We sell syringes to clinics and vaccination programmes and buy in the needles that go with them.
We now want our own: a sterile, single-use 21G x 1 inch hypodermic needle, for drawing up from vials and injecting.

1. Volume: 100 million a year of this one size.
2. Factory cost: at most 1.5 US cents for the bare needle, before cap, pack and sterilising.
3. It fits any Luer syringe, slip or lock (ISO 80369-7, ISO 594). Socket: mouth 4.270 to 4.315 mm, 6% taper, at least 7.5 mm deep. Lock: two lugs 7.73 to 7.83 mm across, 2.7 to 3.5 mm wide and at most 1.2 mm thick, for a two-start right-hand thread of 5 mm lead. Otherwise at most 6.73 mm across for the first 5.5 mm.
4. Needle tube 0.800 to 0.830 mm outside (ISO 9626). Usable length 22.5 to 26.5 mm, from where the tube stands free to the point.
5. Bare length at most 50 mm, for our pack.
6. At least 20 ml/min of water under a 1 m head.
7. At most 7 N to pierce a vial stopper, without buckling.
8. The tube stays put under a 44 N pull along its axis. No leak at 3 bar for 30 s.
9. Point within 1 mm of the syringe's axis.
10. Users must see liquid arrive at the syringe end, and know the size by its ISO 6009 green.
11. It meets water-based drugs, blood and alcohol swabs at 5 to 40 °C, and is sterilised once, in its pack, by ethylene oxide. Whatever touches the drug must pass ISO 10993.
12. A protective cap is a separate job, but it needs something to grip and turn the needle by.
13. We are a medical disposables plant with moulding, extrusion, thermoforming, welding, printing, grinding, ovens, automated assembly and a toolroom. Our suppliers cover tube, wire, turned and stamped metal, rubber, adhesives, coatings and surface treatment.

**Design reasoning**

**What the needle has to survive**

Four loads matter. The 44 N pull tries to draw the tube out of its holder. Piercing pushes up to 7 N the other way, down a slender column. Liquid at 3 bar acts on the Luer socket: 0.3 MPa on a 4.3 mm circle is 4.4 N, trying to blow the needle off a slip tip. The syringe's cone stretches the socket for as long as it is fitted.

At 1.5 cents and 100 million a year, every piece must suit multi-cavity or batch work, and nothing can be adjusted by hand.

**A plastic hub on a steel tube**

A turned metal hub would hold a tube well, but it hides the liquid and its machining alone threatens the cost. The hub is therefore moulded and translucent green.

Polycarbonate is clear and easy to glue. However, a socket that stays stretched on a cone and gets wiped with alcohol can craze, and the resin costs more. Medical polypropylene tolerates both. The hub weighs about 0.18 g, so a year's output takes 18 tonnes, and resin price counts. The penalty is that adhesives hold poorly on polypropylene.

**Holding 44 N in a plastic that glue dislikes**

- *Press fit.* With friction of 0.3 on 4.5 mm of neck (11.3 mm²), 44 N needs a steady 13 MPa of grip. Polypropylene would creep away from that on the shelf.
- *Moulding the hub round the tube.* Dozens of sharpened tubes would have to be loaded into the mould at every shot, with their points protected. That slows the most expensive machine on the line.
- *A plain glued bore.* Allowing 0.5 MPa on untreated polypropylene, a 1.14 mm bore must be 25 mm long. With the socket behind it and 25 mm of tube in front, the needle reaches 63 mm, against a limit of 50.

The choice is an epoxy plug locked by its shape. It fills a well in the neck, spreads into a head in the funnel behind, and ends in a cone on the nose. The head is 2.29 mm across and the well ahead of it only 1.07 mm. With no bond to the hub at all, the head bears on about 3.2 mm² of funnel at 14 MPa. The cone takes the push and supports the tube where it would kink. The hub is also plasma-treated, so in normal use the bond shares the load.

On the steel, the plug covers 9.4 mm of tube: π x 0.8 x 9.4 = 23.6 mm², or 1.9 MPa on average at 44 N. With no bond to the hub, most of the pull would pass through the 1.3 mm of tube inside the head, at up to 13 MPa. If the bond passes the whole pull into the neck round the well, 5.6 mm² of polypropylene carries 8 MPa.

**Choosing the tube**

Flow decides the wall. For a 1 m head, 9,810 Pa = 32µLv/d² + 2.3ρv²/2 over 33 mm of tube. A regular-wall 21G tube may have a bore as small as 0.495 mm, which passes about 18 ml/min. Thin wall, 0.6 mm nominal and 0.55 mm at the tolerance limit, passes about 32 and 25 ml/min.

The thin tube has 0.22 mm² of steel, so 44 N makes 200 MPa, or 230 MPa with the bore at its upper limit. Annealed 304 would be on the edge of yielding. Hard-drawn 304 yields at about 750 MPa. Welded and drawn stock serves the cost.

As a column fixed at the hub with its point free, the 24.9 mm beyond the cone buckles at π²EI/4L² = 10.6 N, and at 9.5 N with the largest bore.

**A point that starts a slit**

A single bevel ends in a rounded edge that has to tear its way in. Two more facets turn that edge into a point with two cutting sides. The main bevel is ground at 11 degrees, and the whole point is 3.5 mm long from heel to tip. The side facets, at 23 degrees and rolled 45 degrees each way, take about the last 1.3 mm. All three are flat and open to a grinding wheel, so tubes are ground in rows at three settings. Silicone oil on the free length lowers sliding friction.

**Keeping the tube straight in a loose well**

The paste needs room to flow, but a tube loose in the well alone could lean 2.7 mm at its point. Three splines guide it in a 0.87 mm bore over 3.3 mm. Moulding spreads by 0.035 mm either way, so a 0.84 mm bore could close to 0.805 and bind on a 0.83 mm tube. This one stays at 0.835 or more.

The price is 0.07 mm of play, which gives 1.2 degrees, or 0.6 mm at the point, and 0.9 mm with the bore at the top of its spread. The sharp tip is already 0.4 mm off the tube's axis, so the guide alone could leave it 1.3 mm out. The carrier therefore clamps the tube on the axis, just behind the bevel, until the epoxy is cured. That takes a clamp on every carrier, all the way through the oven. Between the splines, three channels 0.14 to 0.19 mm deep carry the paste and vent into the funnel.

**The syringe end**

The socket is 4.30 mm at its mouth by the taper, with a 0.5 mm lead-in, and its taper runs clean to a depth of 8.8 mm. The lugs are 7.78 mm across, 3.45 wide and 1.1 thick. A 5 mm lead round a 7.78 mm circle climbs at 11.6 degrees, so the leading half of each lug is ramped at 12. Bevelled undersides and rounded top edges help the lugs past the thread's start.

Four ribs give the cap its grip. They begin at 6.8 mm, clear of the 5.5 mm zone of the lock collar. A solid body of that width would put a thick, slow-cooling wall round the neck.

**Moulding the hub**

One 64-cavity mould at a 12 s cycle makes 100 million hubs in 5,200 hours. The body wall is at least 0.6 mm, and the ribs taper from 0.55 to 0.35 mm, half a degree a side.

The well narrows towards the rear, so its pin leaves through the nose. Six rings, 0.025 mm high, key the plug. The mould opens in two stages: the sleeve round the neck draws back first, so that the neck is free to stretch 4.4 to 4.8% as the pin strips through the rings. A low bead behind the socket holds the hub on its core meanwhile. The gate sits on a flat 0.3 mm inside the flange's circle, so its stub can't foul a lock collar.

**Getting paste in, and not into the bore**

Dosing through the socket fails. The funnel holds 5.95 mm³ below the tube's open end, and the plug needs about 9.5, so paste would run into the bore. It is pressed in from the nose instead. The tube's rear 0.7 mm stands clear of the head, in a recess in the carrier pin, which covers the bore and stops the paste.

**Bought in**

Tube stock, medical resin, plasma treatment of the hubs, silicone oil, and a one-part heat-cured epoxy paste that doesn't slump and is approved for the fluid path.

**Order of assembly**

1. Stand the treated hub nose up on its carrier pin.
2. Push the tube in, square end first, until it seats in the pin's recess, and shut the carrier's clamp on it just behind the bevel.
3. Shut a split nozzle on the nose, press in the epoxy, and cure the needle on its pin, still clamped, in an oven.
4. Open the clamp, blow through the bore and inspect the point.
5. Apply silicone, cap, pack and sterilise.

**Check against the brief**

1. Volume: met on paper for the hubs, by one 64-cavity mould. The grinding and curing lines are still to be sized.
2. Cost: not costed. Polypropylene, welded tube, row grinding and batch curing serve it, but the tube, plasma treatment, clamped carriers and oven time must be priced against the 1.5 cents before release.
3. Luer fit: met at nominal sizes, but missed by some sockets over the moulding's spread; to be gauged. Moulding spreads by about 0.07 mm. The socket's band is 0.045, and the 6.7 mm flange is only 0.03 under its limit. The core pin and the flange's cavity are tuned at first article, but that only centres the spread. Each of the 64 core pins is therefore ground to suit its own cavity. Before release, a moulding trial must still show that the sockets then stay within their band, after the curing oven too, if need be at a slower cycle.
4. Tube: met, 0.80 to 0.83 mm. Usable length: met at nominal sizes, 24.6 mm beyond the cone's blend and 22.9 beyond its thin film. The film leaves only 0.4 mm in hand, so its height is to be gauged.
5. Bare length: met, 44.5 mm.
6. Flow: about 25 ml/min at the smallest bore, to be tested.
7. Piercing: about 6 N expected, to be tested. Buckling: 9.5 N at worst for a centred push, but the sharp tip sits off the tube's axis, so this is to be tested too.
8. Pull and leak: to be tested. The hub carries at most 14 MPa, and polypropylene yields at about 30. The epoxy's shear strength on the steel isn't known yet: the paste chosen must beat the 13 MPa at the head, or the head must grow longer. Pulling off a slip tip should take about 21 N against the 4.4 N thrust.
9. Point position: to be tested. The sharp tip lies on the tube's outer wall, up to 0.42 mm off its axis. The carrier's clamp is set to hold the tube within 0.2 mm of the syringe's axis, which is 0.23 at the tip and makes 0.65 mm in all. The other 0.35 is left for a guide moulded off the axis: the clamped tube would bend against it, and spring aside when let go.
10. Visibility: the hub is translucent, with about 0.7 mm of wall round the chamber where the liquid arrives; to be tried by eye with a syringe fitted. Colour: green, its shade to be checked against ISO 6009.
11. Environment: polypropylene and 304 suit the liquids, the temperatures and ethylene oxide. The epoxy joint after sterilising, the gas residues and ISO 10993 are to be tested.
12. Cap: the ribs give it a grip, to be tested once there is a cap.

Some points stay open. The head leaves 3.6 mm² of cured epoxy in contact with the drug. Paste pressure and time, about 5 bar for a second, must be set by trial. A lug started at a tilt can still catch the thread, and the user must back off; a trial on lock syringes must show whether the lugs need larger bevels. Sideways, the tube bends for good at about 1 N, and the buyer has yet to say whether that is enough in use.

design.py (build123d, millimetres) builds the pieces and their assembly, and ends with product, the parts list, where each made piece names the folder of its shop programs. Its other words: bodies: what moves as one, the first standing still; joins: how the copies of a body hold; order: each copy with the way it comes from, and how far; in_place: wound, tied or threaded where it sits; yearly: how many are made in a year; spec: the ratings, loads, sizes and flows of such a product; tolerances: datums, sizes and fits that matter, by piece.

FILE: design.py
"""Single-use hypodermic needle, 21G x 1 inch: moulded Luer hub, steel cannula, epoxy plug."""
from math import radians, tan

from build123d import *


# Hub outside; heights are from its rear face
FLANGE_D, FLANGE_H, EDGE_R = 6.7, 1.1, 0.2
LUG_SPAN, LUG_W = 7.78, 3.45  # Luer female lock, ISO 594-2
LUG_RAMP = 12  # the lead angle of the lock thread
LUG_BEVEL, LUG_R = 0.2, 0.2  # below and above, so that no square face meets the thread's start
GATE_FLAT = 0.3  # keeps the gate's stub inside the flange's circle
SKIRT_D, SKIRT_TOP_D, SKIRT_TOP = 5.9, 5.7, 6.8
BODY_D, BODY_TOP_D, BODY_TOP, SHOULDER_R = 5.2, 4.7, 12, 1.2
NECK_D, NECK_START, NOSE_D, HUB_L = 3.0, 13.4, 2.9, 18
RIB_COUNT, RIB_ANGLE, RIB_TOP, RIB_CORNER_R, RIB_ROOT_R = 4, 45, 17.5, 0.4, 0.1
RIB_SPAN, RIB_TOP_SPAN = 5.4, 4.3
RIB_W, RIB_TOP_W = 0.55, 0.35  # half a degree of draft a side
HUB_TURN = -60

# Hub inside
LUER_D, LUER_TAPER, LUER_DEPTH, LUER_LEAD = 4.3, 0.06, 9, 0.5  # Luer female 6% socket, ISO 594-1
BEAD_D, BEAD_Z, BEAD_R = 3.45, 9.2, 0.3  # a ring behind the socket holds the hub on the mould's core
CHAMBER_D, CHAMBER_TOP_D, CHAMBER_TOP = 3.6, 3.5, 10.6
FUNNEL_D, FUNNEL_TOP, FUNNEL_R = 1.3, 13.5, 0.5  # opens into the glue well
GUIDE_D = 0.87  # between the splines; takes a tube of 0.80 to 0.83 over the moulding's whole spread
WELL_D, WELL_DRAFT, MOUTH_D, MOUTH_DEPTH = 1.2, 1, 1.9, 0.8  # glue well
SPLINE_COUNT, SPLINE_W, SPLINE_DRAFT = 3, 0.32, 0.5  # centre the tube in the well
RING_COUNT, RING_START, RING_PITCH, RING_R, RING_H = 6, 14.1, 0.5, 0.15, 0.025  # key the plug in

# Cannula
TUBE_D, TUBE_L = 0.8, 33  # 21G, ISO 9626
TUBE_LIMITS, BORE_LIMITS = [0, 0.03], [-0.05, 0.03]  # under and over, within ISO 9626
TUBE_Z = 11.5  # its rear end stands free in the funnel, clear of the glue
TUBE_WALL, LEAST_BORE = 0.1, 0.547  # thin wall, and the least bore that ISO 9626 allows it
BEVEL_ANGLE, BEVEL_L = 11, 3.5
FACET_ANGLE, FACET_ROLL = 23, 45

# Epoxy plug
CONE_H, CONE_BLEND_R, FILM_H, FILM_T = 1.6, 1, 2, 0.03
HEAD_Z = 12.2  # the carrier's pin stops the paste here in the funnel: a head that can't pull through the neck

WELL_TOP = HUB_L - MOUTH_DEPTH
SPLINE_TOP = HUB_L - MOUTH_DEPTH * (MOUTH_D - GUIDE_D) / (MOUTH_D - WELL_D)  # the mouth's flare runs on down to here
BOND_L = HUB_L + CONE_H + FILM_H - TUBE_Z  # from the tube's rear end to the top of the film


def socket_outline():
    """Half section of the Luer socket, bead, chamber and funnel, in radius and height."""
    mouth_r, end_r = ((LUER_D - LUER_TAPER * depth) / 2 for depth in (LUER_LEAD, LUER_DEPTH))
    with BuildSketch() as socket:
        Polygon((0, 0), (mouth_r + LUER_LEAD, 0), (mouth_r, LUER_LEAD), (end_r, LUER_DEPTH), (CHAMBER_D / 2, BEAD_Z),
                (CHAMBER_TOP_D / 2, CHAMBER_TOP), (FUNNEL_D / 2, FUNNEL_TOP), (0, FUNNEL_TOP), align=None)
        fillet(socket.vertices().filter_by_position(Axis.Y, CHAMBER_TOP, CHAMBER_TOP), FUNNEL_R)
        with Locations((BEAD_D / 2 + BEAD_R, BEAD_Z)):
            Circle(BEAD_R, mode=Mode.SUBTRACT)
        fillet(socket.vertices().filter_by_position(Axis.Y, BEAD_Z - BEAD_R, BEAD_Z + BEAD_R), EDGE_R)
    return socket.sketch


def well_radius(z):
    return WELL_D / 2 - (WELL_TOP - z) * tan(radians(WELL_DRAFT))


def glue_well():
    """The room in the neck: ringed channels between the splines, the tube's bore and its flared mouth."""
    with BuildPart() as well:
        with BuildSketch(Plane.XZ):
            Polygon((0, FUNNEL_TOP), (well_radius(FUNNEL_TOP), FUNNEL_TOP), (well_radius(HUB_L), HUB_L), (0, HUB_L), align=None)
            heights = [RING_START + i * RING_PITCH for i in range(RING_COUNT)]
            with Locations([(well_radius(z) - RING_H + RING_R, z) for z in heights]):
                Circle(RING_R, mode=Mode.SUBTRACT)
        revolve(axis=Axis.Z)
        with BuildSketch(Plane.XY.offset(FUNNEL_TOP)), PolarLocations(WELL_D / 2, SPLINE_COUNT, start_angle=180 / SPLINE_COUNT):
            Rectangle(WELL_D / 2, SPLINE_W)
        extrude(amount=HUB_L - FUNNEL_TOP, taper=SPLINE_DRAFT, mode=Mode.SUBTRACT)
        with BuildSketch(Plane.XZ):
            Polygon((0, FUNNEL_TOP), (GUIDE_D / 2, FUNNEL_TOP), (GUIDE_D / 2, SPLINE_TOP), (MOUTH_D / 2, HUB_L), (0, HUB_L),
                    align=None)
        revolve(axis=Axis.Z)
    return well.part


def lock_lug():
    """One of the two lock lugs, its leading half ramped to ride the right-hand thread."""
    with BuildPart() as lug:
        with BuildSketch():
            Circle(LUG_SPAN / 2)
            Rectangle(LUG_SPAN, LUG_W, align=(Align.MIN, Align.CENTER), mode=Mode.INTERSECT)
        extrude(amount=FLANGE_H)
        split(bisect_by=Plane.XY.rotated((LUG_RAMP, 0, 0)).move(Pos(0, 0, FLANGE_H)), keep=Keep.BOTTOM)
        chamfer(lug.edges().group_by(Axis.Z)[0], LUG_BEVEL)
        ramp, flat = (face.edges() for face in lug.faces().sort_by(Axis.Z)[-2:])
        fillet((ramp - flat) + (flat - ramp), LUG_R)
    return lug.part


def cap_rib():
    """One of the ribs by which the cap grips and turns the hub."""
    with BuildPart() as rib:
        for z, span, width in ((SKIRT_TOP, RIB_SPAN, RIB_W), (RIB_TOP, RIB_TOP_SPAN, RIB_TOP_W)):
            with BuildSketch(Plane.XY.offset(z)):
                Rectangle(span / 2, width, align=(Align.MIN, Align.CENTER))
        loft()
        fillet(rib.edges().group_by(Axis.Z)[-1].sort_by(Axis.X)[-1], RIB_CORNER_R)
    return rib.part


def make_hub():
    with BuildPart() as hub:
        with PolarLocations(0, 2):
            add(lock_lug())
        # Flange, skirt, body, shoulder and neck
        with BuildSketch(Plane.XZ) as outside:
            Polygon((0, 0), (FLANGE_D / 2, 0), (FLANGE_D / 2, FLANGE_H), (SKIRT_D / 2, FLANGE_H),
                    (SKIRT_TOP_D / 2, SKIRT_TOP), (BODY_D / 2, SKIRT_TOP), (BODY_TOP_D / 2, BODY_TOP),
                    (NECK_D / 2, NECK_START), (NOSE_D / 2, HUB_L), (0, HUB_L), align=None)
            fillet(outside.vertices().filter_by_position(Axis.Y, BODY_TOP, NECK_START), SHOULDER_R)
            fillet(outside.vertices().filter_by_position(Axis.X, SKIRT_D / 2, FLANGE_D / 2), EDGE_R)
            fillet(outside.vertices().filter_by_position(Axis.X, BODY_D / 2, BODY_D / 2), RIB_ROOT_R)
        revolve(axis=Axis.Z)
        with PolarLocations(0, RIB_COUNT, start_angle=RIB_ANGLE):
            add(cap_rib())
        roots = hub.edges(Select.NEW).filter_by_position(Axis.Z, SKIRT_TOP, RIB_TOP, inclusive=(False, False))
        fillet(roots, RIB_ROOT_R)
        # The gate's flat, between the lugs
        with Locations((0, FLANGE_D / 2 - GATE_FLAT, 0)):
            Box(FLANGE_D, GATE_FLAT, SKIRT_TOP, align=(Align.CENTER, Align.MIN, Align.MIN), mode=Mode.SUBTRACT)
        # The passage: socket and funnel from the rear, glue well from the nose
        with BuildSketch(Plane.XZ):
            add(socket_outline())
        revolve(axis=Axis.Z, mode=Mode.SUBTRACT)
        add(glue_well(), mode=Mode.SUBTRACT)
    return hub.part


def point_planes():
    """The main bevel and the two lancet facets, each facing the metal that is ground away."""
    heel, tip = (0, TUBE_D / 2, TUBE_L - BEVEL_L), (0, -TUBE_D / 2, TUBE_L)
    grinds = ((heel, BEVEL_ANGLE, 0), (tip, FACET_ANGLE, FACET_ROLL), (tip, FACET_ANGLE, -FACET_ROLL))
    return [Plane(at, z_dir=Vector(0, 1, tan(radians(angle))).rotate(Axis.Z, roll)) for at, angle, roll in grinds]


def make_cannula():
    with BuildPart() as cannula:
        with BuildSketch():
            Circle(TUBE_D / 2)
            Circle(TUBE_D / 2 - TUBE_WALL, mode=Mode.SUBTRACT)
        extrude(amount=TUBE_L)
        for plane in point_planes():
            split(bisect_by=plane, keep=Keep.BOTTOM)
    return cannula.part


def make_epoxy_plug():
    film_r, cone_top = TUBE_D / 2 + FILM_T, HUB_L + CONE_H
    with BuildPart() as plug:
        with BuildSketch(Plane.XZ) as section:
            # A cone on the hub's nose runs out in a film along the tube
            Polygon((0, HUB_L), (NOSE_D / 2, HUB_L), (film_r, cone_top), (film_r, cone_top + FILM_H),
                    (0, cone_top + FILM_H), align=None)
            fillet(section.vertices().filter_by_position(Axis.Y, cone_top, cone_top), CONE_BLEND_R)
            # The head fills the tip of the funnel
            add(socket_outline())
        revolve(axis=Axis.Z)
        # The stem fills the well between them
        add(glue_well())
        split(bisect_by=Plane.XY.offset(HEAD_Z))
        Hole(TUBE_D / 2, depth=TUBE_L)
    return plug.part


if __name__ == "__main__":
    assembly = Compound(children=[
        Location((0, 0, 0), (0, 0, HUB_TURN)) * make_hub(),  # Hub-1
        Location((0, 0, TUBE_Z)) * make_cannula(),  # Cannula-1
        Location((0, 0, 0), (0, 0, HUB_TURN)) * make_epoxy_plug(),  # Epoxy plug-1
    ])

LENGTH = TUBE_Z + TUBE_L
BY_HUB = {"grip": "Hub-1", "at": [0, 0, (SKIRT_TOP + RIB_TOP) / 2]}  # on the ribs, clear of a lock collar

product = {
    "name": "Hypodermic needle 21G",
    "yearly": 100_000_000,
    # Sold with a cap and in a peel pack; this is the bare needle, ready for use
    "pieces": {
        "Hub": {"folder": "hub", "material": "PP medical", "finish": "translucent #7cc46e plastic"},
        # The tube is hard-drawn 304, which yields at about 750 MPa
        "Cannula": {"folder": "cannula", "material": "stainless steel 304", "finish": "stainless steel"},
        # A one-part, heat-cured medical epoxy paste that doesn't slump, approved for the fluid path (ISO 10993)
        "Epoxy plug": {"folder": "epoxy_plug", "material": "cast epoxy", "finish": "#d8d5cb plastic"},
    },
    "bodies": {"needle": ["Hub-1", "Cannula-1", "Epoxy plug-1"]},
    # The epoxy bonds to the clean, unoiled steel and the plasma-treated hub; its head and cone also lock it in the neck both ways
    "joins": [["Epoxy plug-1", "Cannula-1", "glue"], ["Epoxy plug-1", "Hub-1", "glue"]],
    "order": [
        {"put": ["Hub-1"]},  # nose up on a pin of the carrier that takes it through the oven
        {"put": ["Cannula-1"], "from": [0, 0, 1], "travel": HUB_L - TUBE_Z + 1},  # a recess in the pin's tip sets its depth and covers its bore
        {"put": ["Epoxy plug-1"], "in_place": "poured"},  # pressed in from the nose; then it is cured, with the tube clamped on the axis
    ],
    "tolerances": {"Cannula": {"features": [
        {"at": [0, 0, TUBE_L / 2], "d": TUBE_D, "size": TUBE_LIMITS},
        {"at": [0, 0, TUBE_L / 2], "d": TUBE_D - 2 * TUBE_WALL, "size": BORE_LIMITS},
    ]}},
    "spec": {
        "size": [None, None, LENGTH],
        "grams": 0.25,
        "mates": [["Hub-1", "luer female"], ["Hub-1", "luer female lock"]],
        "wetted": ["Hub-1", "Cannula-1", "Epoxy plug-1"],
        "meets": ["water", "ethanol"],
        "range_c": [5, 40],
        "bar": 3,
        "flows": [{"of": "water", "bar": 3, "in": [0, 0, FLANGE_H], "out": [0, 0, LENGTH - BEVEL_L], "bore": LEAST_BORE}],
        "loads": [
            {"on": "Cannula-1", "newtons": 44, "way": [0, 0, 1]},
            {"on": "Cannula-1", "newtons": 6, "way": [0, 0, -1]},
            {"in": "Hub-1", "bar": 3},
        ],
        # A syringe has a slip or a lock tip, so one pair of the Luer acts applies.
        # The hand holds the hub through the cap or the syringe, never bare
        "acts": [
            {"act": "luer slip", "mate": "luer male", "from": 0, "to": 6, **BY_HUB,
             "by": ["taper friction"], "curve": [[0, 0], [5.7, 0.5], [6, 27]], "source": "usual force, worked travel"},
            {"act": "luer lock", "mate": "luer male lock", "from": 0, "to": 180, **BY_HUB,
             "by": ["thread friction", "taper friction"], "curve": [[0, 2], [155, 8], [180, 100]], "source": "usual"},
            {"act": "pull the cap off", "mate": "needle cap", "from": 0, "to": 40, **BY_HUB,
             "by": ["friction on the ribs"], "curve": [[0, 0], [0.2, 10], [3, 0], [40, 0]], "source": "usual"},
            {"act": "pierce a stopper", "mate": "vial stopper", "from": 0, "to": 10, **BY_HUB,
             "by": ["cutting", "rubber friction"], "curve": [[0, 0], [1.5, 4], [3.5, 6], [6.5, 2], [10, 2]], "source": "guessed"},
            {"act": "withdraw", "mate": "vial stopper", "from": 0, "to": 10, **BY_HUB,
             "by": ["rubber friction"], "curve": [[0, 0], [0.5, 2], [6.5, 2], [10, 0]], "source": "guessed"},
            {"act": "luer lock, undo", "mate": "luer male lock", "from": 0, "to": 180, **BY_HUB,
             "by": ["thread friction", "taper friction"], "curve": [[0, 0], [3, 70], [25, 6], [180, 2]], "source": "guessed"},
            {"act": "luer slip, pull off", "mate": "luer male", "from": 0, "to": 6, **BY_HUB,
             "by": ["taper friction"], "curve": [[0, 0], [0.05, 21], [0.3, 0.5], [6, 0]], "source": "worked"},
            {"act": "lift", "mate": "sharps container", "from": 0, "to": 100, **BY_HUB,
             "by": ["weight"], "curve": [[0, 0.0025], [100, 0.0025]], "source": "worked"},
        ],
    },
}
